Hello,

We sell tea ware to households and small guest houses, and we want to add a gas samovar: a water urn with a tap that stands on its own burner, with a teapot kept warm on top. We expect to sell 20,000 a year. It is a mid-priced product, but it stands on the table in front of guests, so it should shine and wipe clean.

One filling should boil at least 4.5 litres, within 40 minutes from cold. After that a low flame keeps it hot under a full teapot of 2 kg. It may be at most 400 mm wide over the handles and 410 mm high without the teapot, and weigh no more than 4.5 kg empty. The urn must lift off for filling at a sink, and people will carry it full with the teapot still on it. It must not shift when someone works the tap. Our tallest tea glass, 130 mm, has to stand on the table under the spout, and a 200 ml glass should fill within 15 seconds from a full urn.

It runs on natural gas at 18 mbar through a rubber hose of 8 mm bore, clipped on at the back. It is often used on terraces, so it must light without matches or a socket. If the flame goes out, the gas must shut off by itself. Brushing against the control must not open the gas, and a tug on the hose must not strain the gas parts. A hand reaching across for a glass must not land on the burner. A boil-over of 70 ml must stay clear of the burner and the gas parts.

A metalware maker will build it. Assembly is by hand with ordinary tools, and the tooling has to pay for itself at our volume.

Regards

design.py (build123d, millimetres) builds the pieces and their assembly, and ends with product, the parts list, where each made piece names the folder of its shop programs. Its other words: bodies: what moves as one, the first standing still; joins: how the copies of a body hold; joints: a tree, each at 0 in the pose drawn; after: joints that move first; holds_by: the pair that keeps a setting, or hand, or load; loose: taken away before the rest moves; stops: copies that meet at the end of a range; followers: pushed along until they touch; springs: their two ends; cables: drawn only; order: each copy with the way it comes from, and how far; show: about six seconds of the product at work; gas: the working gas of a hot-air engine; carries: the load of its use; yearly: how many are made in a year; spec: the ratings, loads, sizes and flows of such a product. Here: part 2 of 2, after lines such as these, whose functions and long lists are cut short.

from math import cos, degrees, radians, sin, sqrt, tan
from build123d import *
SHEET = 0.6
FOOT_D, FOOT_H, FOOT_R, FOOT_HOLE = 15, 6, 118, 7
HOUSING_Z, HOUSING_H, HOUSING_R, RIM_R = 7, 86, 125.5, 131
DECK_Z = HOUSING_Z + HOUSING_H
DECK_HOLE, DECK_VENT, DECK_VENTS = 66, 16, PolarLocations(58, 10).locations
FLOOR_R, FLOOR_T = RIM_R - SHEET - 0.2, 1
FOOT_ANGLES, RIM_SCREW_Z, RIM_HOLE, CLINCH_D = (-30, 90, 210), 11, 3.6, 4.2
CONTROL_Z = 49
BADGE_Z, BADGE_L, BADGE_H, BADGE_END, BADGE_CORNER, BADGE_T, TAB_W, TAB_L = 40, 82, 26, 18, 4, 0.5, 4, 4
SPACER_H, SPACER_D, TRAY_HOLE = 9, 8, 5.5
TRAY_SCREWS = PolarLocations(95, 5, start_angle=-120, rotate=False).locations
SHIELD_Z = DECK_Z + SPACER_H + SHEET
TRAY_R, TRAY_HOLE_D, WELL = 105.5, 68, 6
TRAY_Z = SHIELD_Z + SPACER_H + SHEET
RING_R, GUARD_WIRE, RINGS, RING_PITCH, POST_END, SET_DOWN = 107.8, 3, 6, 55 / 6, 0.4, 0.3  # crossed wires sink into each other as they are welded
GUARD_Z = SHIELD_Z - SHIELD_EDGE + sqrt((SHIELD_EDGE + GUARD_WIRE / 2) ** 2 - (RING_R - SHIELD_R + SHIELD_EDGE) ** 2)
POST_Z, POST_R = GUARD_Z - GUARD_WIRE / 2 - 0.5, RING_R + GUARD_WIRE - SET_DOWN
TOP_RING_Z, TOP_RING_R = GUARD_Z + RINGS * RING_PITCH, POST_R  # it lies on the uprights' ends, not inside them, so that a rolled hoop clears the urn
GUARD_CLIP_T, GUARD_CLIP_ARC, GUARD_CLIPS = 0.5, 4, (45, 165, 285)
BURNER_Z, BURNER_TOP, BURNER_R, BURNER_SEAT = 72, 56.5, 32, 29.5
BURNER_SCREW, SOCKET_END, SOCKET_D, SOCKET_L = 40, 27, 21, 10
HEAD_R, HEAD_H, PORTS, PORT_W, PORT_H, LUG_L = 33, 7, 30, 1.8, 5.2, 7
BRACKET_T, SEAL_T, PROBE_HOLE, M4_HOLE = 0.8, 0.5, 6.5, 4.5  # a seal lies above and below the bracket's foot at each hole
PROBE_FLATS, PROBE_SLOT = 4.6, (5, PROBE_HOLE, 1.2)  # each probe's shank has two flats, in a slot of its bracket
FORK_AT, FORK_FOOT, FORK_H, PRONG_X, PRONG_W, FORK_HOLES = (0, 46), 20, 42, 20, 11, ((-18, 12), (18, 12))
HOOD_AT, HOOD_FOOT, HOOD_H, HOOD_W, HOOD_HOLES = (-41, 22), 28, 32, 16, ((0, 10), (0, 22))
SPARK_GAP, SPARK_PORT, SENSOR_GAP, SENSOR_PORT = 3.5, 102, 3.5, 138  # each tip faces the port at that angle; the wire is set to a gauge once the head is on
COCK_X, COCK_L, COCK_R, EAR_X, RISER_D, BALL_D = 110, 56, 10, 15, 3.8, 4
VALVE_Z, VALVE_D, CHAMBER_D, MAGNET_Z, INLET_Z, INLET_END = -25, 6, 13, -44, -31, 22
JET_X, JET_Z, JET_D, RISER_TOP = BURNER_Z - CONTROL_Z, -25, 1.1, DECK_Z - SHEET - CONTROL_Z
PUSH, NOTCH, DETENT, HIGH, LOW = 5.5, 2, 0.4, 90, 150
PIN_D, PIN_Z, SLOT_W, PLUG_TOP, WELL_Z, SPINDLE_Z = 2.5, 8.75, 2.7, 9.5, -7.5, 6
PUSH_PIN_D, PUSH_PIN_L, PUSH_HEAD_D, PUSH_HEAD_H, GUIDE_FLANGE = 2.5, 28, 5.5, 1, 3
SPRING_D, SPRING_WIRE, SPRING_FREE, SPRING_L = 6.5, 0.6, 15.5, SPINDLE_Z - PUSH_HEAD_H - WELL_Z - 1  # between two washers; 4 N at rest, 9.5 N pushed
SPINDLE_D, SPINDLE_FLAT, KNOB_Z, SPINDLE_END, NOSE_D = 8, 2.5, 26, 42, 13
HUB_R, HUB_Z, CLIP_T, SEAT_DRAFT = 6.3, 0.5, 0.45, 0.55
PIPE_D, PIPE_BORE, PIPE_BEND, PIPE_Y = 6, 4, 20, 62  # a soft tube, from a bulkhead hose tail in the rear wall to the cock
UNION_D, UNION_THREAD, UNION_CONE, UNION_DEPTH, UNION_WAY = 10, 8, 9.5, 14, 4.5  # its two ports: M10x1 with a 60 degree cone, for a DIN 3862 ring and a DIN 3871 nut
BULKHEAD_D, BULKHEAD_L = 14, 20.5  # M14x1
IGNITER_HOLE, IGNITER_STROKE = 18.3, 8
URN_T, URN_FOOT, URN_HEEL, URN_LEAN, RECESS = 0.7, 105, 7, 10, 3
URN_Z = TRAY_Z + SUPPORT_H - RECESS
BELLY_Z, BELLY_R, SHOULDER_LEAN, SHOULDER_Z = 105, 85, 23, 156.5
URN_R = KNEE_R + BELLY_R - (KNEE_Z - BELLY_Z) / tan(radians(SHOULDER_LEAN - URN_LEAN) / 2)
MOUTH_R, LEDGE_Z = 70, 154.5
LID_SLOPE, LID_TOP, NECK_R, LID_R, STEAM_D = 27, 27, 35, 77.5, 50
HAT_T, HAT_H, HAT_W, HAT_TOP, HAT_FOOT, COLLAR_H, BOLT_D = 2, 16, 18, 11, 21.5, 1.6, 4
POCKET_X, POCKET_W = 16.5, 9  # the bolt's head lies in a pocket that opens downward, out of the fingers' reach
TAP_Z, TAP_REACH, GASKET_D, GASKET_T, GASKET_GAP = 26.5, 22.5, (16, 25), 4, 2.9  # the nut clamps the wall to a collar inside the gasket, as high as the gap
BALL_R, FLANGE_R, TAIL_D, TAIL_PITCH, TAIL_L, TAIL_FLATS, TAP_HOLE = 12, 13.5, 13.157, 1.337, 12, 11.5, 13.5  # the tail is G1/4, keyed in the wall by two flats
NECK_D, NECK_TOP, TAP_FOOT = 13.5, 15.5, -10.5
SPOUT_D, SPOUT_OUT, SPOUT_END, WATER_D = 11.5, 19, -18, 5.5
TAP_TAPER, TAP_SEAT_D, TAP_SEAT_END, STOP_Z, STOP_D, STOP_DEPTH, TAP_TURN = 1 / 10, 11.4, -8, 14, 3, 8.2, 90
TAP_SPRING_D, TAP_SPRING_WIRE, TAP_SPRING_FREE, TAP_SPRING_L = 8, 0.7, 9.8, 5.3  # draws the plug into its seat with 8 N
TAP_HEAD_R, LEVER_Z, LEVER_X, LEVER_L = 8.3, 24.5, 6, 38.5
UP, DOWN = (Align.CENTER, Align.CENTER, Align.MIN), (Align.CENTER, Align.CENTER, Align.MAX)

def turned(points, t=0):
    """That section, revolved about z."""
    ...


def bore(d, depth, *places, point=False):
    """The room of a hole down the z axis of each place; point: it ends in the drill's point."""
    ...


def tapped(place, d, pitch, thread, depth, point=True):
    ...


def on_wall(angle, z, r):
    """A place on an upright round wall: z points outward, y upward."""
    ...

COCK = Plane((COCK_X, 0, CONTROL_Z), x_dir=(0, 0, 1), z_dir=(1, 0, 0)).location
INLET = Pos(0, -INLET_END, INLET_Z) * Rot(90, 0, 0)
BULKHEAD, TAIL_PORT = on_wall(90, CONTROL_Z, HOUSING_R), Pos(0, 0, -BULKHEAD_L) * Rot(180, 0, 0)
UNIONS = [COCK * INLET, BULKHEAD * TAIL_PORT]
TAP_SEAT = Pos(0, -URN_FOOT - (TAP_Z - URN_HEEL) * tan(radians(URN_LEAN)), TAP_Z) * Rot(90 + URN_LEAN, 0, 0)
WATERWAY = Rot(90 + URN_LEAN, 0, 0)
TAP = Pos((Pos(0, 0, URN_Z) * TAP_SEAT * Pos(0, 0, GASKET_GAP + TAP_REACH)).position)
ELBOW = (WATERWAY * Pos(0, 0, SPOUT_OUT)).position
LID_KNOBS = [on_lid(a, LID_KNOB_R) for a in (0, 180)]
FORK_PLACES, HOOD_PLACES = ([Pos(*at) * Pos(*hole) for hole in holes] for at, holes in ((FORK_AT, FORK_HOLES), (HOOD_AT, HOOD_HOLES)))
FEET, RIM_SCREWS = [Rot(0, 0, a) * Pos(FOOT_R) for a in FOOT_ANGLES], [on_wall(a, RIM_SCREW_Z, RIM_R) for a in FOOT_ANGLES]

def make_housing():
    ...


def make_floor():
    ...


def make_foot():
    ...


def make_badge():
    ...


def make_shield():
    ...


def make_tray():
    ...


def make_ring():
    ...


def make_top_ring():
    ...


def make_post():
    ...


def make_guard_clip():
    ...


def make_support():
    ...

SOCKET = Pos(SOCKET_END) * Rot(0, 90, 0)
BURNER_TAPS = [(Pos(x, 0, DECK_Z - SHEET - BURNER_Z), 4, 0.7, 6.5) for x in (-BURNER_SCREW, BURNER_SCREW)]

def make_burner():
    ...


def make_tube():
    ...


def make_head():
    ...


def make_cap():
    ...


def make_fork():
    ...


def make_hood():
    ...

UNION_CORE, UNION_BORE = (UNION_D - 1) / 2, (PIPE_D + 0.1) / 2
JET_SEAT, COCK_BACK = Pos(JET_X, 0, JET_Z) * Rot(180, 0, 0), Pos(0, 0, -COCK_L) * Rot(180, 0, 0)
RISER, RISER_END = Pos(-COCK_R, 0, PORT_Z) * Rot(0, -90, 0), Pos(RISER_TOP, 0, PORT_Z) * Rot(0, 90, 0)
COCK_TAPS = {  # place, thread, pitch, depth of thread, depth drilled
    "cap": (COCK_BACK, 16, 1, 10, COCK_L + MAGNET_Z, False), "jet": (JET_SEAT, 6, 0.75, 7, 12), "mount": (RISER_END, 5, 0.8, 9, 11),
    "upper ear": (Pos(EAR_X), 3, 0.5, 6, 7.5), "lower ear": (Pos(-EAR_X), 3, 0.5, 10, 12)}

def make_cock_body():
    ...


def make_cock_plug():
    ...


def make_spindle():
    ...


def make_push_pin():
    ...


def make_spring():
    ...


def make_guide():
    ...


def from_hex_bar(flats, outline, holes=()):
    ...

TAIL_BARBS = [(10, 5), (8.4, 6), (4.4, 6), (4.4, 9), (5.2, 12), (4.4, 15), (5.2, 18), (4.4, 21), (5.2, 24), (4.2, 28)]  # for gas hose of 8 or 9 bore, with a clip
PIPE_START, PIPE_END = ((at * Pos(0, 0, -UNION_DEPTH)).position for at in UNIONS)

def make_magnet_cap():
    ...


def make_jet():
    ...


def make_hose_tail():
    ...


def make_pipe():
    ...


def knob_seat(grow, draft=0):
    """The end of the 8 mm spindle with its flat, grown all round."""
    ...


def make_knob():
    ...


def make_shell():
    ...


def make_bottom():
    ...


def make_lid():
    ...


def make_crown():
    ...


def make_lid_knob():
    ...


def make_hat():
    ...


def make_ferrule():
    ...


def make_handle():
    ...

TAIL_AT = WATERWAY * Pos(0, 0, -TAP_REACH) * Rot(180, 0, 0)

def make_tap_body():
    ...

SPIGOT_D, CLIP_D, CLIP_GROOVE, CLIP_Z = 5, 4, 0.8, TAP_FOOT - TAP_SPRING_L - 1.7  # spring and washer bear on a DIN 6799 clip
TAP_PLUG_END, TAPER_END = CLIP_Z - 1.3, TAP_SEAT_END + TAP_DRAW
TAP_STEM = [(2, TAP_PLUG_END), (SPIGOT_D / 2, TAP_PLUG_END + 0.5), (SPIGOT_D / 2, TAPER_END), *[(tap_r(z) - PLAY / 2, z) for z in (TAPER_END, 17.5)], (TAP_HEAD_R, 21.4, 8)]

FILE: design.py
TAP_HEAD = [(TAP_HEAD_R, 27, 8), (6, 30.5), (4.7, 30.5), (4.4, 36.3, 3.5), (0.2, 36.3)]
STUD_L, STUD_IN = 20, 8  # screwed in with thread locker
LEVER_TAP = (on_wall(0, LEVER_Z, LEVER_X), 5, 0.8, STUD_IN + 1.3, STUD_IN + 3)

PLUG_WATER, PLUG_PIN = Rot(0, 0, TAP_TURN) * WATERWAY * Pos(0, 0, 6), on_wall(90 + TAP_TURN / 2, STOP_Z, 7)


def make_tap_plug():
    with BuildPart() as p:
        add(turned([(0, TAP_PLUG_END), *TAP_STEM, *TAP_HEAD[:-1], (0, TAP_HEAD[-1][1])]))
        split(bisect_by=Plane.YZ.offset(LEVER_X), keep=Keep.BOTTOM)
        add(Pos(0, 0, CLIP_Z) * sleeve(CLIP_D, SPIGOT_D + 1, CLIP_GROOVE), mode=Mode.SUBTRACT)
        add(tapped(*LEVER_TAP) + bore(WATER_D, 12, PLUG_WATER) + bore(STOP_D, STOP_DEPTH, PLUG_PIN, point=True), mode=Mode.SUBTRACT)
    return p.part


LEVER = [(0, 0), (5.1, 0), (6.6, LEVER_L - 2), (6.5, LEVER_L - 1.6), (5, LEVER_L - 1.2), (3.5, LEVER_L - 0.3, 6), (0, LEVER_L)]


def make_lever():
    with BuildPart() as p:
        add(turned(LEVER))
        add(Pos(0, 0, STUD_L - STUD_IN) * make_stud(), mode=Mode.SUBTRACT)
    return p.part


def make_tap_spring():
    return sleeve(TAP_SPRING_D - 2 * TAP_SPRING_WIRE, TAP_SPRING_D, TAP_SPRING_L)


def make_gasket():
    return sleeve(*GASKET_D, GASKET_T)


# Bought parts
def sleeve(inside, outside, height):
    with BuildPart() as p:
        Cylinder(outside / 2, height, align=UP)
        Hole(inside / 2)
    return p.part


def pin(d, length):
    with BuildPart() as p:
        Cylinder(d / 2, length, align=UP)
        chamfer(p.edges().filter_by(GeomType.CIRCLE), d / 10)
    return p.part


def screw(d, length, head_d, head_h, key=0, dome=0.5):
    """A pan head with a cross recess, or a head with a socket for a key, rounded by dome."""
    with BuildPart() as p:
        add(turned([(0, -length), (d / 2, -length), (d / 2, 0), (head_d / 2, 0), (head_d / 2, head_h, dome if key else head_h / 2), (0, head_h)]))
        with BuildSketch(Plane.XY.offset(head_h)):
            if key:
                RegularPolygon(key / 2, 6, major_radius=False)
            else:
                Rectangle(d, d / 4)
                Rectangle(d / 4, d)
        extrude(amount=-head_h / 2, mode=Mode.SUBTRACT)
    return p.part


def nut(d, flats, height):
    return from_hex_bar(flats, [(flats, 0), (flats, height)], bore(d, height, Pos(0, 0, height)))


def o_ring(inside, cord):
    with BuildPart() as p:
        Torus((inside + cord) / 2, cord / 2)
    return p.part


def wire(d, points, radius, inside=0):
    with BuildPart() as p:
        with BuildLine() as path:
            FilletPolyline(points, radius=radius)
        with BuildSketch(Plane(path.line @ 0, z_dir=path.line % 0)):
            Circle(d / 2)
            if inside:
                Circle(inside / 2, mode=Mode.SUBTRACT)
        sweep()
    return p.part


def make_clinch_nut():
    return turned([(1.5, -0.9), (CLINCH_D / 2, -0.9), (CLINCH_D / 2, 0), (3.15, 0), (3.15, 1.5), (1.5, 1.5)])


def make_e_clip():
    with BuildPart() as p:
        add(sleeve(CLIP_D, 9, 0.7))
        Box(5, 3.3, 2, align=(Align.MIN, Align.CENTER, Align.CENTER), mode=Mode.SUBTRACT)
    return p.part


def make_knob_clip():
    with BuildPart() as p:
        add(knob_seat(CLIP_T + 0.03, SEAT_DRAFT))
        add(knob_seat(-0.02), mode=Mode.SUBTRACT)
        split(bisect_by=Plane.XY.offset(HUB_Z))
    return p.part


def make_grommet():
    r = DECK_VENT / 2
    return turned([(5, 1.5), (r + 1.5, 1.5, 1), (r + 1.5, 0), (r, 0), (r, -SHEET), (r + 0.8, -SHEET), (r - 0.5, -3), (5, -3)])


def make_stud():
    return turned([(0, -STUD_L), (2.5, -STUD_L), (2.5, 0), (0, 0)])


def make_igniter():
    with BuildPart() as p:
        add(turned([(0, -50), (1.2, -50), (1.2, -43), (7.5, -40), (7.5, -10), (9, -10), (9, 0), (16, 0), (16, 4.5), (12.5, 8), (12.5, 22, 1), (9.1, 22), (9.1, 20), (10.1, 20), (10.1, 18 - IGNITER_STROKE), (0, 18 - IGNITER_STROKE)]))
        with Locations((0, 0, 6)):
            with PolarLocations(12.4, 18):
                Cylinder(1, 14, align=UP)
    return p.part


def make_button():
    return turned([(0, 18), (10, 18), (10, 20), (9, 20), (8.6, 31.5, 3), (5, 32), (4.6, 32.7), (0, 33)])


def make_magnet():
    return turned([(0, -3.5), (2, -3.5), (2, -1.5), (7.4, -1.5), (7.4, 0), (6.45, 0), (6.45, 0.9), (5.3, 0.9), (5.3, 3), (6.45, 3), (6.45, 4), (5.2, 4), (5.2, 14), (1.3, 14), (1.3, 7.5), (0, 7.5)])


def make_disc():
    return turned([(0, -8), (1.25, -8), (1.25, -2), (5.2, -2), (5.2, 0), (0, 0)])


def make_olive():
    return turned([(PIPE_D / 2, -11.75), (3.2, -11.75), (4.3, -9.85), (4.3, -7.65), (3.2, -5.75), (PIPE_D / 2, -5.75)])  # from its port's mouth


def make_union_nut():
    cone = turned([(0, -7.15), (4, -7.15), (UNION_BORE, -5.5), (UNION_BORE, 6), (0, 6)])
    return from_hex_bar(10, [(4.4, -7.15), (4.4, -6), (UNION_D / 2, -6), (UNION_D / 2, 2), (6, 2), (6, 6)], [cone])


def make_lead_nut():
    return from_hex_bar(8, [(2.25, -8.5), (2.25, -2), (4, -2), (4, 7), (5, 7), (5, 12)])


def probe(height):
    """A probe's stem, with a flatted M6 shank under its collar."""
    with BuildPart() as p:
        add(turned([(0, -11), (1.2, -11), (1.2, -8), (3, -8), (3, 0), (4.5, 0), (4.5, 2), (3, 2), (3, height), (0, height)]))
        with GridLocations(PROBE_FLATS + 2, 0, 2, 1):
            Box(2, 6, 8, align=DOWN, mode=Mode.SUBTRACT)
    return p.part


def before_port(angle, gap, z, stem):
    """A point at that gap from the burner's head, measured from a probe's place."""
    return (Rot(0, 0, angle) * Pos(HEAD_R + gap, 0, z - 2 * SEAL_T)).position - stem.position  # the seals lift the probe, not its tip


def make_thermocouple():
    with BuildPart() as p:
        add(probe(12))
        add(wire(3.5, [(0, 0, 11), (0, 0, 17), before_port(SENSOR_PORT, SENSOR_GAP, 23, HOOD_PLACES[0])], 4))
    return p.part


def make_electrode_tip():
    return wire(1.5, [(0, 0, 33), (0, 0, 37), *[before_port(*at, FORK_PLACES[0]) for at in ((90, 11, 31), (SPARK_PORT, 10, 21.5), (SPARK_PORT, SPARK_GAP, 21.5))]], 2)


def sag(radius, half):
    """How far a flat face of that half width stands off a hollow wall."""
    return radius - sqrt(radius**2 - half**2)


PROBE_Z = TRAY_Z - WELL + BRACKET_T + 2 * SEAL_T

if __name__ == "__main__":
    urn, burner, well, over = Pos(0, 0, URN_Z), Pos(0, 0, BURNER_Z), Pos(0, 0, TRAY_Z - WELL), Rot(180, 0, 0)
    lid, igniter = urn * Pos(0, 0, LEDGE_Z), on_wall(180, CONTROL_Z, HOUSING_R)
    sides = [urn * Rot(0, 0, a) * Pos(URN_R, 0, BELLY_Z) for a in (0, 180)]
    foot, ring, post, lid_knob, hat, ferrule, handle = make_foot(), make_ring(), make_post(), make_lid_knob(), make_hat(), make_ferrule(), make_handle()
    m3, m4, m5, rim_screw, bolt = screw(3, 8, 5.6, 2.4), screw(4, 8, 8, 3.1), screw(5, 30, 8.5, 5, key=4), screw(3, 5, 5.6, 2.4), screw(BOLT_D, 10, 7.6, 2.2, key=2.5, dome=1.9)
    spacer, m4_nut, m5_nut, m6_nut = sleeve(5.3, SPACER_D, SPACER_H), nut(4, 7, 3.2), nut(5, 8, 4.7), nut(6, 10, 3)
    clinch, lid_screw, m3_washer, olive, union_nut = make_clinch_nut(), screw(3.5, 9.5, 6.6, 2.9), sleeve(3.2, 7, 0.5), make_olive(), make_union_nut()
    guard_clip, probe_seal, screw_seal = make_guard_clip(), sleeve(6.2, 10, SEAL_T), sleeve(4.2, 8, SEAL_T)
    in_urn = urn * TAP_SEAT * Pos(0, 0, -URN_T - sag(URN_FOOT + 4, 10)) * over

    assembly = Compound(children=[
        Pos(0, 0, HOUSING_Z) * make_housing(),  # Housing-1
        Pos(0, 0, FOOT_H) * make_floor(),  # Floor-1
        *[at * foot for at in FEET],  # Foot
        *[at * rim_screw for at in RIM_SCREWS],  # Rim screw
        *[at * Pos(0, 0, FLOOR_R - FLOOR_T - RIM_R - 0.02) * over * clinch for at in RIM_SCREWS],  # Rim nut
        Pos(0, 0, DECK_Z) * DECK_VENTS[3] * make_grommet(),  # Grommet-1
        Pos(0, 0, BADGE_Z) * make_badge(),  # Badge-1
        *[Pos(0, 0, z) * at * spacer for z in (DECK_Z, SHIELD_Z) for at in TRAY_SCREWS],  # Spacer
        Pos(0, 0, SHIELD_Z) * make_shield(),  # Heat shield-1
        Pos(0, 0, TRAY_Z) * make_tray(),  # Drip tray-1
        *[Pos(0, 0, TRAY_Z) * at * m5 for at in TRAY_SCREWS],  # Tray screw
        *[Pos(0, 0, DECK_Z - SHEET) * at * over * m5_nut for at in TRAY_SCREWS],  # Tray nut
        *[Pos(0, 0, GUARD_Z + k * RING_PITCH) * ring for k in range(RINGS)],  # Guard ring
        Pos(0, 0, TOP_RING_Z) * make_top_ring(),  # Top ring-1
        *[on_wall(a, POST_Z, POST_R) * Rot(-90, 0, 0) * post for a in range(0, 360, 90)],  # Guard upright
        *[Pos(0, 0, SHIELD_Z) * Rot(0, 0, a) * guard_clip for a in GUARD_CLIPS],  # Guard clip
        Pos(0, 0, TRAY_Z) * make_support(),  # Pan support-1
        burner * make_burner(),  # Burner body-1
        *[Pos(x, 0, DECK_Z) * m4 for x in (-BURNER_SCREW, BURNER_SCREW)],  # Burner screw
        burner * SOCKET * make_tube(),  # Mixing tube-1
        burner * Pos(0, 0, BURNER_TOP) * make_head(),  # Burner head-1
        burner * Pos(0, 0, BURNER_TOP + HEAD_H) * make_cap(),  # Burner cap-1
        well * Pos(*FORK_AT, SEAL_T) * make_fork(),  # Electrode guard-1
        well * Pos(*HOOD_AT, SEAL_T) * make_hood(),  # Thermocouple shield-1
        *[well * Pos(0, 0, z) * at[0] * probe_seal for z in (0, SEAL_T + BRACKET_T) for at in (FORK_PLACES, HOOD_PLACES)],  # Probe seal
        *[well * Pos(0, 0, z) * at[1] * screw_seal for z in (0, SEAL_T + BRACKET_T) for at in (FORK_PLACES, HOOD_PLACES)],  # Screw seal
        *[Pos(0, 0, PROBE_Z) * at[1] * m4 for at in (FORK_PLACES, HOOD_PLACES)],  # Bracket screw
        *[well * at[1] * Pos(0, 0, -SHEET) * over * m4_nut for at in (FORK_PLACES, HOOD_PLACES)],  # Bracket nut
        *[well * at[0] * Pos(0, 0, -SHEET) * over * m6_nut for at in (FORK_PLACES, HOOD_PLACES)],  # Probe nut
        Pos(0, 0, PROBE_Z) * FORK_PLACES[0] * probe(33),  # Electrode-1
        Pos(0, 0, PROBE_Z) * FORK_PLACES[0] * make_electrode_tip(),  # Electrode tip-1
        Pos(0, 0, PROBE_Z) * HOOD_PLACES[0] * make_thermocouple(),  # Thermocouple-1
        igniter * make_igniter(),  # Igniter-1
        igniter * make_button(),  # Igniter button-1
        igniter * Pos(0, 0, -SHEET - sag(HOUSING_R, 12)) * over * Rot(0, 0, 30) * nut(18, 24, 4),  # Igniter nut-1
        COCK * make_cock_body(),  # Cock body-1
        COCK * RISER_END * Pos(0, 0, SHEET) * screw(5, 8, 9.5, 3.7),  # Cock screw-1

        COCK * RISER * Pos(0, 0, -2.3) * Sphere(BALL_D / 2),  # Sealing ball-1
        COCK * make_cock_plug(),  # Cock plug-1
        COCK * Pos(0, 0, WELL_Z - 1.4) * o_ring(2.5, 1.5),  # Pin seal-1
        *[COCK * Pos(0, 0, z) * m3_washer for z in (WELL_Z, WELL_Z + 0.5 + SPRING_L)],  # Spring washer
        COCK * Pos(0, 0, WELL_Z + 0.5) * make_spring(),  # Cock spring-1
        COCK * Pos(0, 0, SPINDLE_Z) * make_push_pin(),  # Push pin-1
        COCK * make_spindle(),  # Spindle-1
        COCK * on_wall(0, PIN_Z, -5) * pin(PIN_D, 14),  # Cross pin-1
        COCK * make_guide(),  # Guide cap-1
        *[COCK * Pos(x, 0, GUIDE_FLANGE) * m3 for x in (EAR_X, -EAR_X)],  # Guide screw
        COCK * Pos(0, 0, KNOB_Z) * make_knob(),  # Gas knob-1
        COCK * Pos(0, 0, KNOB_Z) * make_knob_clip(),  # Knob clip-1
        COCK * Pos(0, 0, MAGNET_Z) * make_magnet(),  # Magnet unit-1
        COCK * Pos(0, 0, VALVE_Z) * make_disc(),  # Magnet disc-1
        COCK * Pos(0, 0, MAGNET_Z + 1.95) * o_ring(10, 1.5),  # Magnet seal-1
        COCK * COCK_BACK * make_magnet_cap(),  # Magnet cap-1
        COCK * COCK_BACK * make_lead_nut(),  # Thermocouple nut-1
        COCK * JET_SEAT * make_jet(),  # Jet-1
        Pos(PIPE_START) * make_pipe(),  # Feed pipe-1
        *[at * olive for at in UNIONS],  # Olive
        *[at * union_nut for at in UNIONS],  # Union nut
        BULKHEAD * make_hose_tail(),  # Hose tail-1
        BULKHEAD * Pos(0, 0, -SHEET - sag(HOUSING_R, 9.5)) * over * Rot(0, 0, 30) * nut(BULKHEAD_D, 19, 5),  # Bulkhead nut-1
        urn * make_shell(),  # Urn shell-1
        urn * make_bottom(),  # Urn bottom-1
        *[at * hat for at in sides],  # Handle bracket
        *[at * ferrule for at in sides],  # Ferrule
        *[at * handle for at in sides],  # Handle
        *[at * on_wall(0, 0, POCKET_X) * bolt for at in sides],  # Handle bolt
        TAP * make_tap_body(),  # Tap body-1
        urn * TAP_SEAT * Pos(0, 0, (GASKET_GAP - GASKET_T) / 2) * make_gasket(),  # Tap gasket-1
        in_urn * sleeve(TAP_HOLE, 20, 1.5),  # Back washer-1
        in_urn * Pos(0, 0, 1.5) * nut(TAIL_D, 18, 5),  # Back nut-1
        TAP * make_tap_plug(),  # Tap plug-1
        TAP * PLUG_PIN * Pos(0, 0, -STOP_DEPTH) * pin(STOP_D + 0.04, 8),  # Stop pin-1
        TAP * Pos(0, 0, TAP_FOOT - TAP_SPRING_L) * make_tap_spring(),  # Tap spring-1
        TAP * Pos(0, 0, TAP_FOOT - TAP_SPRING_L - 1) * sleeve(5.3, 10, 1),  # Tap washer-1
        TAP * Pos(0, 0, CLIP_Z) * make_e_clip(),  # Tap clip-1
        TAP * LEVER_TAP[0] * make_lever(),  # Tap lever-1
        TAP * LEVER_TAP[0] * Pos(0, 0, STUD_L - STUD_IN) * make_stud(),  # Lever stud-1
        lid * make_lid(),  # Lid-1
        lid * Pos(0, 0, LID_TOP) * make_crown(),  # Crown-1
        *[lid * at * lid_knob for at in LID_KNOBS],  # Lid knob
        *[lid * at * Pos(0, 0, -SHEET - 0.05) * over * lid_screw for at in LID_KNOBS],  # Lid screw
    ])


def thread(place, d, pitch, length, male=False):
    """A thread that runs down the z axis of a place."""
    return {"male": male, "d": d, "pitch": pitch, "from": place.position, "to": (place * Pos(0, 0, -length)).position}


def made(name, material, finish, *threads):
    return {name: {"folder": name.lower().replace(" ", "_"), "material": material, "finish": finish, **({"threads": threads} if threads else {})}}


def bought(name, what, finish, *threads, **more):
    return {name: {"bought": what, "finish": finish, **({"threads": threads} if threads else {}), **more}}


def copies(name, first, last):
    return [f"{name}-{k}" for k in range(first, last + 1)]


def put(names, way=None, travel=40, **more):
    return {"put": names.split(", ") if isinstance(names, str) else names, **({"from": way, "travel": travel} if way else {}), **more}


def in_cock(x, y, z):
    return (COCK * Pos(x, y, z)).position


STAINLESS, DC01, GALVANISED, BRASS, FORGED, A380 = "stainless steel 304", "steel DC01", "galvanised steel DX51D", "brass C360", "brass CW617N", "aluminium A380"
IGNITER, MAGNET = "push-button piezo igniter 15 kV, M18x1, earthed through its nut", "gas safety magnet unit 30 mV with spring and NBR disc, stroke 2 plus 1.5 of sprung overtravel"
ELECTRODE, THERMOCOUPLE = "spark electrode 15 kV, alumina, M6 with flats", "gas thermocouple 30 mV, M6 probe with flats, coaxial lead, M8x1 split nut"
ABOVE, BELOW, RIGHT, LEFT, FRONT, BACK = [0, 0, 1], [0, 0, -1], [1, 0, 0], [-1, 0, 0], [0, -1, 0], [0, 1, 0]
TAP_OUT = Plane(WATERWAY).z_dir
JET_TIP, HOSE_END = in_cock(JET_X, 0, JET_Z - 4.5), (BULKHEAD * Pos(0, 0, TAIL_BARBS[-1][1] - 3)).position
TAP_IN, TAP_END = (TAP * TAIL_AT * Pos(0, 0, TAIL_L - 2)).position, TAP.position + (0, ELBOW.Y, SPOUT_END + 2)

product = {
    "name": "Gas samovar, 6 litres",
    "yearly": 20000,
    "pieces": {  # on the stainless housing, shell, lid and crown, "chrome" is a mirror polish, not a plating; the hot-surface mark printed on the badge is not drawn
        **made("Housing", STAINLESS, "chrome"), **made("Floor", GALVANISED, "zinc steel"), **made("Foot", "rubber EPDM", "black rubber"),
        **made("Badge", "aluminium 5052-H32", "black paint"), **made("Heat shield", DC01, "black enamel"), **made("Drip tray", DC01, "black enamel"),
        **made("Guard ring", "mild steel S235", "chrome"), **made("Top ring", "mild steel S235", "chrome"), **made("Guard upright", "mild steel S235", "chrome"), **made("Guard clip", STAINLESS, "stainless steel"), **made("Pan support", "cast iron", "#2e2c2f enamel"),
        **made("Burner body", A380, "aluminium", *[thread(*hole) for hole in BURNER_TAPS]),
        **made("Mixing tube", A380, "aluminium"), **made("Burner head", A380, "aluminium"), **made("Burner cap", DC01, "black enamel"),
        **made("Electrode guard", DC01, "black enamel"), **made("Thermocouple shield", DC01, "black enamel"),
        **made("Cock body", FORGED, "brass", *[thread(*hole[:4]) for hole in COCK_TAPS.values()], thread(INLET, UNION_D, 1, UNION_THREAD)),
        **made("Cock plug", BRASS, "brass"), **made("Spindle", BRASS, "brass"), **made("Push pin", "brass C260", "brass"),
        **made("Cock spring", STAINLESS, "stainless steel"), **made("Guide cap", "zinc", "zinc"), **made("Gas knob", "ABS", "chrome"),
        **made("Magnet cap", BRASS, "brass", thread(Pos(0, 0, -1), 16, 1, 7, True), thread(Pos(0, 0, 6), 8, 1, 16.5)),
        **made("Jet", BRASS, "brass", thread(Pos(0, 0, -1.3), 6, 0.75, 4.2, True)),
        **made("Feed pipe", "aluminium 3003-H14", "aluminium"),
        **made("Hose tail", BRASS, "brass", thread(TAIL_PORT, UNION_D, 1, UNION_THREAD), thread(Pos(0, 0, -2.1), BULKHEAD_D, 1, BULKHEAD_L - 2.1, True)),
        **made("Urn shell", STAINLESS, "chrome"), **made("Urn bottom", STAINLESS, "stainless steel"), **made("Lid", STAINLESS, "chrome"), **made("Crown", STAINLESS, "chrome"),
        **made("Lid knob", "PA6-GF30", "chrome"),
        **made("Handle bracket", STAINLESS, "stainless steel", thread(on_wall(0, 0, HAT_TOP), BOLT_D, 0.7, HAT_T + COLLAR_H)),
        **made("Ferrule", STAINLESS, "stainless steel"), **made("Handle", "bakelite", "black plastic"),
        **made("Tap body", FORGED, "chrome", thread(TAIL_AT * Pos(0, 0, TAIL_L), TAIL_D, TAIL_PITCH, TAIL_L - GASKET_GAP - 2, True)),
        **made("Tap plug", FORGED, "chrome", thread(*LEVER_TAP[:4])), **made("Tap spring", STAINLESS, "stainless steel"),
        **made("Tap lever", "bakelite", "black plastic"), **made("Tap gasket", "silicone", "#a8402e rubber"),
        **bought("Rim screw", "ISO7045 M3x5", "chrome"), **bought("Rim nut", "CLINCH M3", "zinc steel"), **bought("Spacer", "spacer sleeve 5.3 x 8 x 9", "zinc steel", material="steel"),
        **bought("Tray screw", "ISO4762 M5x30", "blackened steel"), **bought("Tray nut", "ISO4032 M5", "zinc steel"),
        **bought("Burner screw", "ISO7045 M4x8", "zinc steel"), **bought("Bracket screw", "ISO7045 M4x8", "stainless steel"),
        **bought("Bracket nut", "ISO4032 M4", "stainless steel"), **bought("Probe nut", "ISO4035 M6", "stainless steel"),
        **bought("Probe seal", "graphite sealing washer 6.2 x 10 x 0.5", "black rubber", grams=0.03), **bought("Screw seal", "graphite sealing washer 4.2 x 8 x 0.5", "black rubber", grams=0.02),
        **bought("Electrode", ELECTRODE, "white ceramic", thread(Pos(), 6, 1, 8, True), material="ceramic", grams=6), **bought("Electrode tip", ELECTRODE, "brass", material="steel"),
        **bought("Thermocouple", THERMOCOUPLE, "stainless steel", thread(Pos(), 6, 1, 8, True), material="steel"),
        **bought("Thermocouple nut", THERMOCOUPLE, "brass", thread(Pos(0, 0, 7), 8, 1, 9, True), material="brass"),
        **bought("Igniter", IGNITER, "black plastic", thread(Pos(), 18, 1, 10, True), grams=28), **bought("Igniter button", IGNITER, "black plastic", grams=4),
        **bought("Grommet", "silicone grommet for a 16 hole, 10 bore", "white silicone", material="silicone"),
        **bought("Igniter nut", "lock nut M18x1", "zinc steel", thread(Pos(0, 0, 4), 18, 1, 4), material="steel"),
        **bought("Bulkhead nut", "lock nut M14x1", "zinc steel", thread(Pos(0, 0, 5), BULKHEAD_D, 1, 5), material="steel"),
        **bought("Olive", "double cone ring DIN 3862 for 6 mm tube", "brass", material="brass"),
        **bought("Union nut", "union screw DIN 3871 M10x1 for 6 mm tube", "brass", thread(Pos(0, 0, 2), UNION_D, 1, 8, True), material="brass"),
        **bought("Cock screw", "ISO7045 M5x8", "zinc steel"), **bought("Sealing ball", "BALL 4", "stainless steel", material=STAINLESS), **bought("Guide screw", "ISO7045 M3x8", "zinc steel"),
        **bought("Pin seal", "ORING 2.5x1.5", "black rubber", material="rubber NBR"), **bought("Magnet seal", "ORING 10x1.5", "black rubber", material="rubber NBR"),
        **bought("Spring washer", "ISO7089 M3", "steel"), **bought("Cross pin", "hardened dowel pin ISO 8734 2.5 x 14, C1", "stainless steel", material="stainless steel 420"),
        **bought("Knob clip", "barbed spring sleeve for knobs, 8 x 6.5 D spindle", "blackened steel", material="spring steel"),
        **bought("Magnet unit", MAGNET, "zinc steel", grams=9), **bought("Magnet disc", MAGNET, "black rubber", grams=1),
        **bought("Lid screw", "TAPPING 3.5x9.5", "stainless steel"), **bought("Handle bolt", "ISO7380 M4x10", "stainless steel"),  # with thread locker
        **bought("Back washer", "washer 13.5 x 20 x 1.5, A2", "stainless steel", material=STAINLESS),
        **bought("Back nut", "back nut G1/4", "stainless steel", thread(Pos(0, 0, 5), TAIL_D, TAIL_PITCH, 5), material=STAINLESS),
        **bought("Stop pin", "grooved pin ISO 8740 3 x 8, A2", "stainless steel", material=STAINLESS), **bought("Tap washer", "ISO7089 M5", "stainless steel"),
        **bought("Tap clip", "DIN6799 4", "stainless steel"), **bought("Lever stud", "ROD M5x20", "stainless steel"),
    },
    "bodies": {
        "frame": ["Housing-1"],
        "cock plug": ["Cock plug-1", "Pin seal-1", "Spring washer-1", "Cock spring-1"],
        "spindle": ["Spindle-1", "Cross pin-1", "Push pin-1", "Spring washer-2", "Gas knob-1", "Knob clip-1"],  # the spring alone keeps the push pin against the spindle
        "valve disc": ["Magnet disc-1"],
        "button": ["Igniter button-1"],
        "tap plug": ["Tap plug-1", "Stop pin-1", "Tap spring-1", "Tap washer-1", "Tap clip-1", "Tap lever-1", "Lever stud-1"],
        "lid": ["Lid-1", "Crown-1", *copies("Lid knob", 1, 2), *copies("Lid screw", 1, 2)],
    },

    "joins": [
        *[[foot, "Floor-1", "snap"] for foot in copies("Foot", 1, 3)], ["Grommet-1", "Housing-1", "snap"],
        *[[nut, "Floor-1", "press"] for nut in copies("Rim nut", 1, 3)],
        ["Badge-1", "Housing-1", "glue"],  # heat-proof adhesive; the tabs only locate it
        *[[post, ring, "weld"] for post in copies("Guard upright", 1, 4) for ring in [*copies("Guard ring", 1, RINGS), "Top ring-1"]],  # cross-wire resistance welds, and T welds under the top ring; each ring is butt welded, and drawn without its seam
        ["Guard ring-1", "Heat shield-1", "rests"], ["Pan support-1", "Drip tray-1", "rests"], ["Urn bottom-1", "Pan support-1", "rests"],  # support and urn lift off
        *[[clip, "Heat shield-1", "snap"] for clip in copies("Guard clip", 1, 3)],  # they hold the guard down
        ["Burner head-1", "Burner body-1", "rests"], ["Burner cap-1", "Burner head-1", "rests"], ["Mixing tube-1", "Burner body-1", "press"],  # knurled
        ["Sealing ball-1", "Cock body-1", "press"], ["Cross pin-1", "Spindle-1", "press"], ["Tap clip-1", "Tap plug-1", "snap"],
        *[[ring, "Feed pipe-1", "crimp"] for ring in copies("Olive", 1, 2)],  # each nut closes its olive on the tube
        ["Knob clip-1", "Gas knob-1", "press"], ["Knob clip-1", "Spindle-1", "press"],  # the clip's barbs bite into the knob, and it grips the spindle by its spring
        ["Urn bottom-1", "Urn shell-1", "weld"],  # a lapped seam, TIG welded all round
        *[[hat, "Urn shell-1", "weld"] for hat in copies("Handle bracket", 1, 2)], ["Crown-1", "Lid-1", "weld"],  # spot welds; each foot of a bracket has two, one 10 above the other
        ["Tap lever-1", "Lever stud-1", "overmould"], ["Stop pin-1", "Tap plug-1", "press"],
    ],
    "joints": [
        {"name": "gas", "type": "hinge", "on": "frame", "moves": "cock plug", "at": COCK.position, "axis": RIGHT, "range": [0, LOW], "after": {"push": PUSH}, "holds_by": ["Cock plug-1", "Cock body-1"]},
        {"name": "push", "type": "slide", "on": "cock plug", "moves": "spindle", "at": COCK.position, "axis": LEFT, "range": [0, PUSH]},
        {"name": "valve", "type": "slide", "on": "frame", "moves": "valve disc", "at": in_cock(0, 0, VALVE_Z), "axis": LEFT, "range": [0, VALVE_Z - SPINDLE_Z + PUSH_PIN_L + PUSH]},
        {"name": "spark", "type": "slide", "on": "frame", "moves": "button", "at": [-HOUSING_R, 0, CONTROL_Z], "axis": RIGHT, "range": [0, IGNITER_STROKE]},  # returned by the unit's own spring
        {"name": "tap", "type": "hinge", "on": "frame", "moves": "tap plug", "at": TAP.position, "axis": BELOW, "range": [0, TAP_TURN], "holds_by": ["Tap plug-1", "Tap body-1"]},
        {"name": "lid", "type": "slide", "on": "frame", "moves": "lid", "at": [0, 0, URN_Z + LEDGE_Z], "axis": ABOVE, "range": [0, 50], "loose": True},
    ],
    "stops": [
        *[{"joint": "gas", "at": at, "between": ["Cross pin-1", "Guide cap-1"]} for at in (0, LOW)],
        {"joint": "push", "at": 0, "between": ["Cross pin-1", "Guide cap-1"]}, {"joint": "push", "at": PUSH, "between": ["Cross pin-1", "Cock plug-1"]},
        *[{"joint": "spark", "at": at, "between": ["Igniter button-1", "Igniter-1"]} for at in (0, IGNITER_STROKE)],
        *[{"joint": "tap", "at": at, "between": ["Stop pin-1", "Tap body-1"]} for at in (0, TAP_TURN)],
    ],
    "followers": [{"joint": "valve", "between": ["Magnet disc-1", "Push pin-1"], "toward": -1}],
    "springs": [
        {"copy": "Cock spring-1", "from": ["cock plug", in_cock(0, 0, WELL_Z + 0.5)], "to": ["spindle", in_cock(0, 0, WELL_Z + 0.5 + SPRING_L)]},
        {"copy": "Tap spring-1", "from": ["frame", TAP.position + (0, 0, TAP_FOOT)], "to": ["tap plug", TAP.position + (0, 0, TAP_FOOT - TAP_SPRING_L)]},
    ],
    "cables": [  # the spark's lead, which returns through burner, housing and the igniter's nut; the thermocouple's, which returns through its sheath
        {"d": 2.5, "finish": "white silicone", "through": [["frame", [50 - HOUSING_R, 0, CONTROL_Z], RIGHT], ["frame", FORK_PLACES[0].position + (0, 0, 78), ABOVE], ["frame", FORK_PLACES[0].position + (0, 0, PROBE_Z - 11), ABOVE]]},
        {"d": 2, "finish": "copper", "through": [["frame", HOOD_PLACES[0].position + (0, 0, PROBE_Z - 11), BELOW], ["frame", HOOD_PLACES[0].position + (0, 0, 72), BELOW], ["frame", [10, 0, CONTROL_Z], RIGHT], ["frame", in_cock(0, 0, -COCK_L - 12), RIGHT]]},
    ],
    "order": [
        put("Housing-1"), put("Grommet-1", ABOVE),
        {"group": "cock", "steps": [
            put("Cock body-1"), put("Sealing ball-1", BELOW), put("Cock plug-1", RIGHT), put("Pin seal-1", RIGHT), put("Spring washer-1", RIGHT), put("Cock spring-1", RIGHT), put("Spring washer-2", RIGHT), put("Push pin-1", RIGHT),
            {"group": "spindle", "steps": [put("Spindle-1"), put("Cross pin-1", ABOVE)]}, put("@spindle", RIGHT), put("Guide cap-1", RIGHT, 50), put(copies("Guide screw", 1, 2), RIGHT),
            {"group": "magnet", "steps": [put("Magnet unit-1, Magnet disc-1"), put("Magnet seal-1", RIGHT)]}, put("@magnet", LEFT), put("Magnet cap-1", LEFT), put("Jet-1", LEFT),
            {"group": "pipe", "steps": [put("Feed pipe-1"), *[put(f"{name}-{k}", way, 25) for k, way in ((1, FRONT), (2, BACK)) for name in ("Union nut", "Olive")]]}, put("@pipe", BACK)]},
        put("@cock", path=[[-28, 0, 0], [0, 0, -100]]), put("Cock screw-1", ABOVE),
        {"group": "burner", "steps": [put("Burner body-1"), put("Mixing tube-1", RIGHT)]},
        put("@burner", BELOW, 130, turn={"at": [0, 0, 0], "axis": ABOVE, "angle": -60}), put(copies("Burner screw", 1, 2), ABOVE),
        put("Igniter-1, Igniter button-1", LEFT, 60), put("Igniter nut-1", path=[[55, 0, 0], [0, 0, -70]]),
        put(copies("Spacer", 1, 5), ABOVE), put("Heat shield-1", ABOVE), put(copies("Spacer", 6, 10), ABOVE),
        {"group": "tray", "steps": [
            put("Drip tray-1"), put([*copies("Probe seal", 1, 2), *copies("Screw seal", 1, 2)], ABOVE), put("Electrode guard-1, Thermocouple shield-1", ABOVE), put([*copies("Probe seal", 3, 4), *copies("Screw seal", 3, 4)], ABOVE), put(copies("Bracket screw", 1, 2), ABOVE), put(copies("Bracket nut", 1, 2), BELOW),
            put("Electrode-1, Electrode tip-1", ABOVE, 60), put("Thermocouple-1", ABOVE, 50), put(copies("Probe nut", 1, 2), BELOW)]},
        put("@tray", ABOVE), put(copies("Tray screw", 1, 5), ABOVE), put(copies("Tray nut", 1, 5), BELOW, 90),
        put("Bulkhead nut-1", BELOW, 60), put("Hose tail-1", BACK), put("Thermocouple nut-1", path=[[-18, 0, 0], [0, 0, -60]]),
        {"group": "floor", "steps": [put("Floor-1"), *[put(f"Rim nut-{k + 1}", list(-Plane(at).z_dir), 10) for k, at in enumerate(RIM_SCREWS)], put(copies("Foot", 1, 3), BELOW)]}, put("@floor", BELOW),
        *[put(f"Rim screw-{k + 1}", list(Plane(at).z_dir)) for k, at in enumerate(RIM_SCREWS)],
        put("Badge-1", FRONT), {"group": "knob", "steps": [put("Gas knob-1"), put("Knob clip-1", LEFT)]}, put("@knob", RIGHT),
        {"group": "guard", "steps": [put("Guard upright-1"), *[put(ring, LEFT) for ring in copies("Guard ring", 1, RINGS)], put("Guard upright-2", BACK), put("Guard upright-3", LEFT), put("Guard upright-4", FRONT), put("Top ring-1", ABOVE)]},
        put("@guard", ABOVE, 70), *[put(f"Guard clip-{k + 1}", list(Plane(on_wall(a, 0, 0)).z_dir)) for k, a in enumerate(GUARD_CLIPS)], put("Burner head-1", ABOVE), put("Burner cap-1", ABOVE), put("Pan support-1", ABOVE, 60),

        {"group": "urn", "steps": [
            put("Urn shell-1"), put("Handle bracket-1", RIGHT), put("Handle bracket-2", LEFT), put("Urn bottom-1", BELOW),
            *[put(f"{name}-{k}", way) for k, way in ((1, RIGHT), (2, LEFT)) for name in ("Ferrule", "Handle")],
            *[put(f"Handle bolt-{k}", path=[[side * 12, 0, 0], [0, 0, -30]]) for k, side in ((1, 1), (2, -1))],
            {"group": "tap", "steps": [
                put("Tap body-1"), {"group": "plug", "steps": [put("Tap plug-1"), put("Stop pin-1", list(Plane(PLUG_PIN).z_dir))]}, put("@plug", ABOVE),
                put("Tap spring-1", BELOW), put("Tap washer-1", BELOW), put("Tap clip-1", LEFT),
                {"group": "lever", "steps": [put("Lever stud-1"), put("Tap lever-1", RIGHT)]},  # the lever is moulded round its stud, not pushed on
                put("@lever", RIGHT), put("Tap gasket-1", list(-TAP_OUT))]},
            put("@tap", list(TAP_OUT)), *[put(name, path=[list(TAP_OUT * -100), [0, 0, 150]]) for name in ("Back washer-1", "Back nut-1")]]},
        put("@urn", ABOVE),
        {"group": "lid", "steps": [put("Lid-1"), put("Crown-1", ABOVE), *[put(f"{name}-{k + 1}", list(Plane(at).z_dir * side), 20) for k, at in enumerate(LID_KNOBS) for name, side in (("Lid knob", 1), ("Lid screw", -1))]]},
        put("@lid", ABOVE),
    ],
    "show": [
        {"move": {"lid": 40}, "seconds": 0.7}, {"move": {"lid": 0}, "seconds": 0.7}, {"move": {"push": PUSH}, "seconds": 0.4}, {"move": {"gas": HIGH}, "seconds": 0.8},
        {"move": {"spark": IGNITER_STROKE}, "seconds": 0.4}, {"move": {"spark": 0}, "seconds": 0.3}, {"move": {"gas": LOW}, "seconds": 0.7}, {"move": {"push": NOTCH}, "seconds": 0.3},
        {"move": {"tap": TAP_TURN}, "seconds": 1}, {"move": {"tap": 0}, "seconds": 1}, {"move": {"gas": 0}, "seconds": 1}, {"move": {"push": 0}, "seconds": 0.3},
    ],
    "carries": [{"on": ["Crown-1"], "newtons": 20}, {"on": ["Urn bottom-1"], "newtons": 60}],  # a full teapot, and the water
    "spec": {
        "size": [360, None, 368], "grams": 4210, "mates": [["Tap body-1", "G1/4"]], "hot": {"Burner cap-1": 400, "Burner head-1": 250, "Burner body-1": 150, "Electrode guard-1": 550},
        "loads": [{"on": handle, "newtons": 94, "way": ABOVE} for handle in copies("Handle", 1, 2)],
        "flows": [
            {"of": "water", "bar": 0.015, "in": list(TAP_IN), "out": list(TAP_END), "open": {"tap": TAP_TURN}, "shut": {"tap": 0}, "bore": 5},
            {"of": "gas", "bar": 0.018, "in": list(HOSE_END), "out": list(JET_TIP), "open": {"push": PUSH, "gas": HIGH}, "shut": {"push": 0, "gas": 0}, "bore": 1},
        ],
    },
}
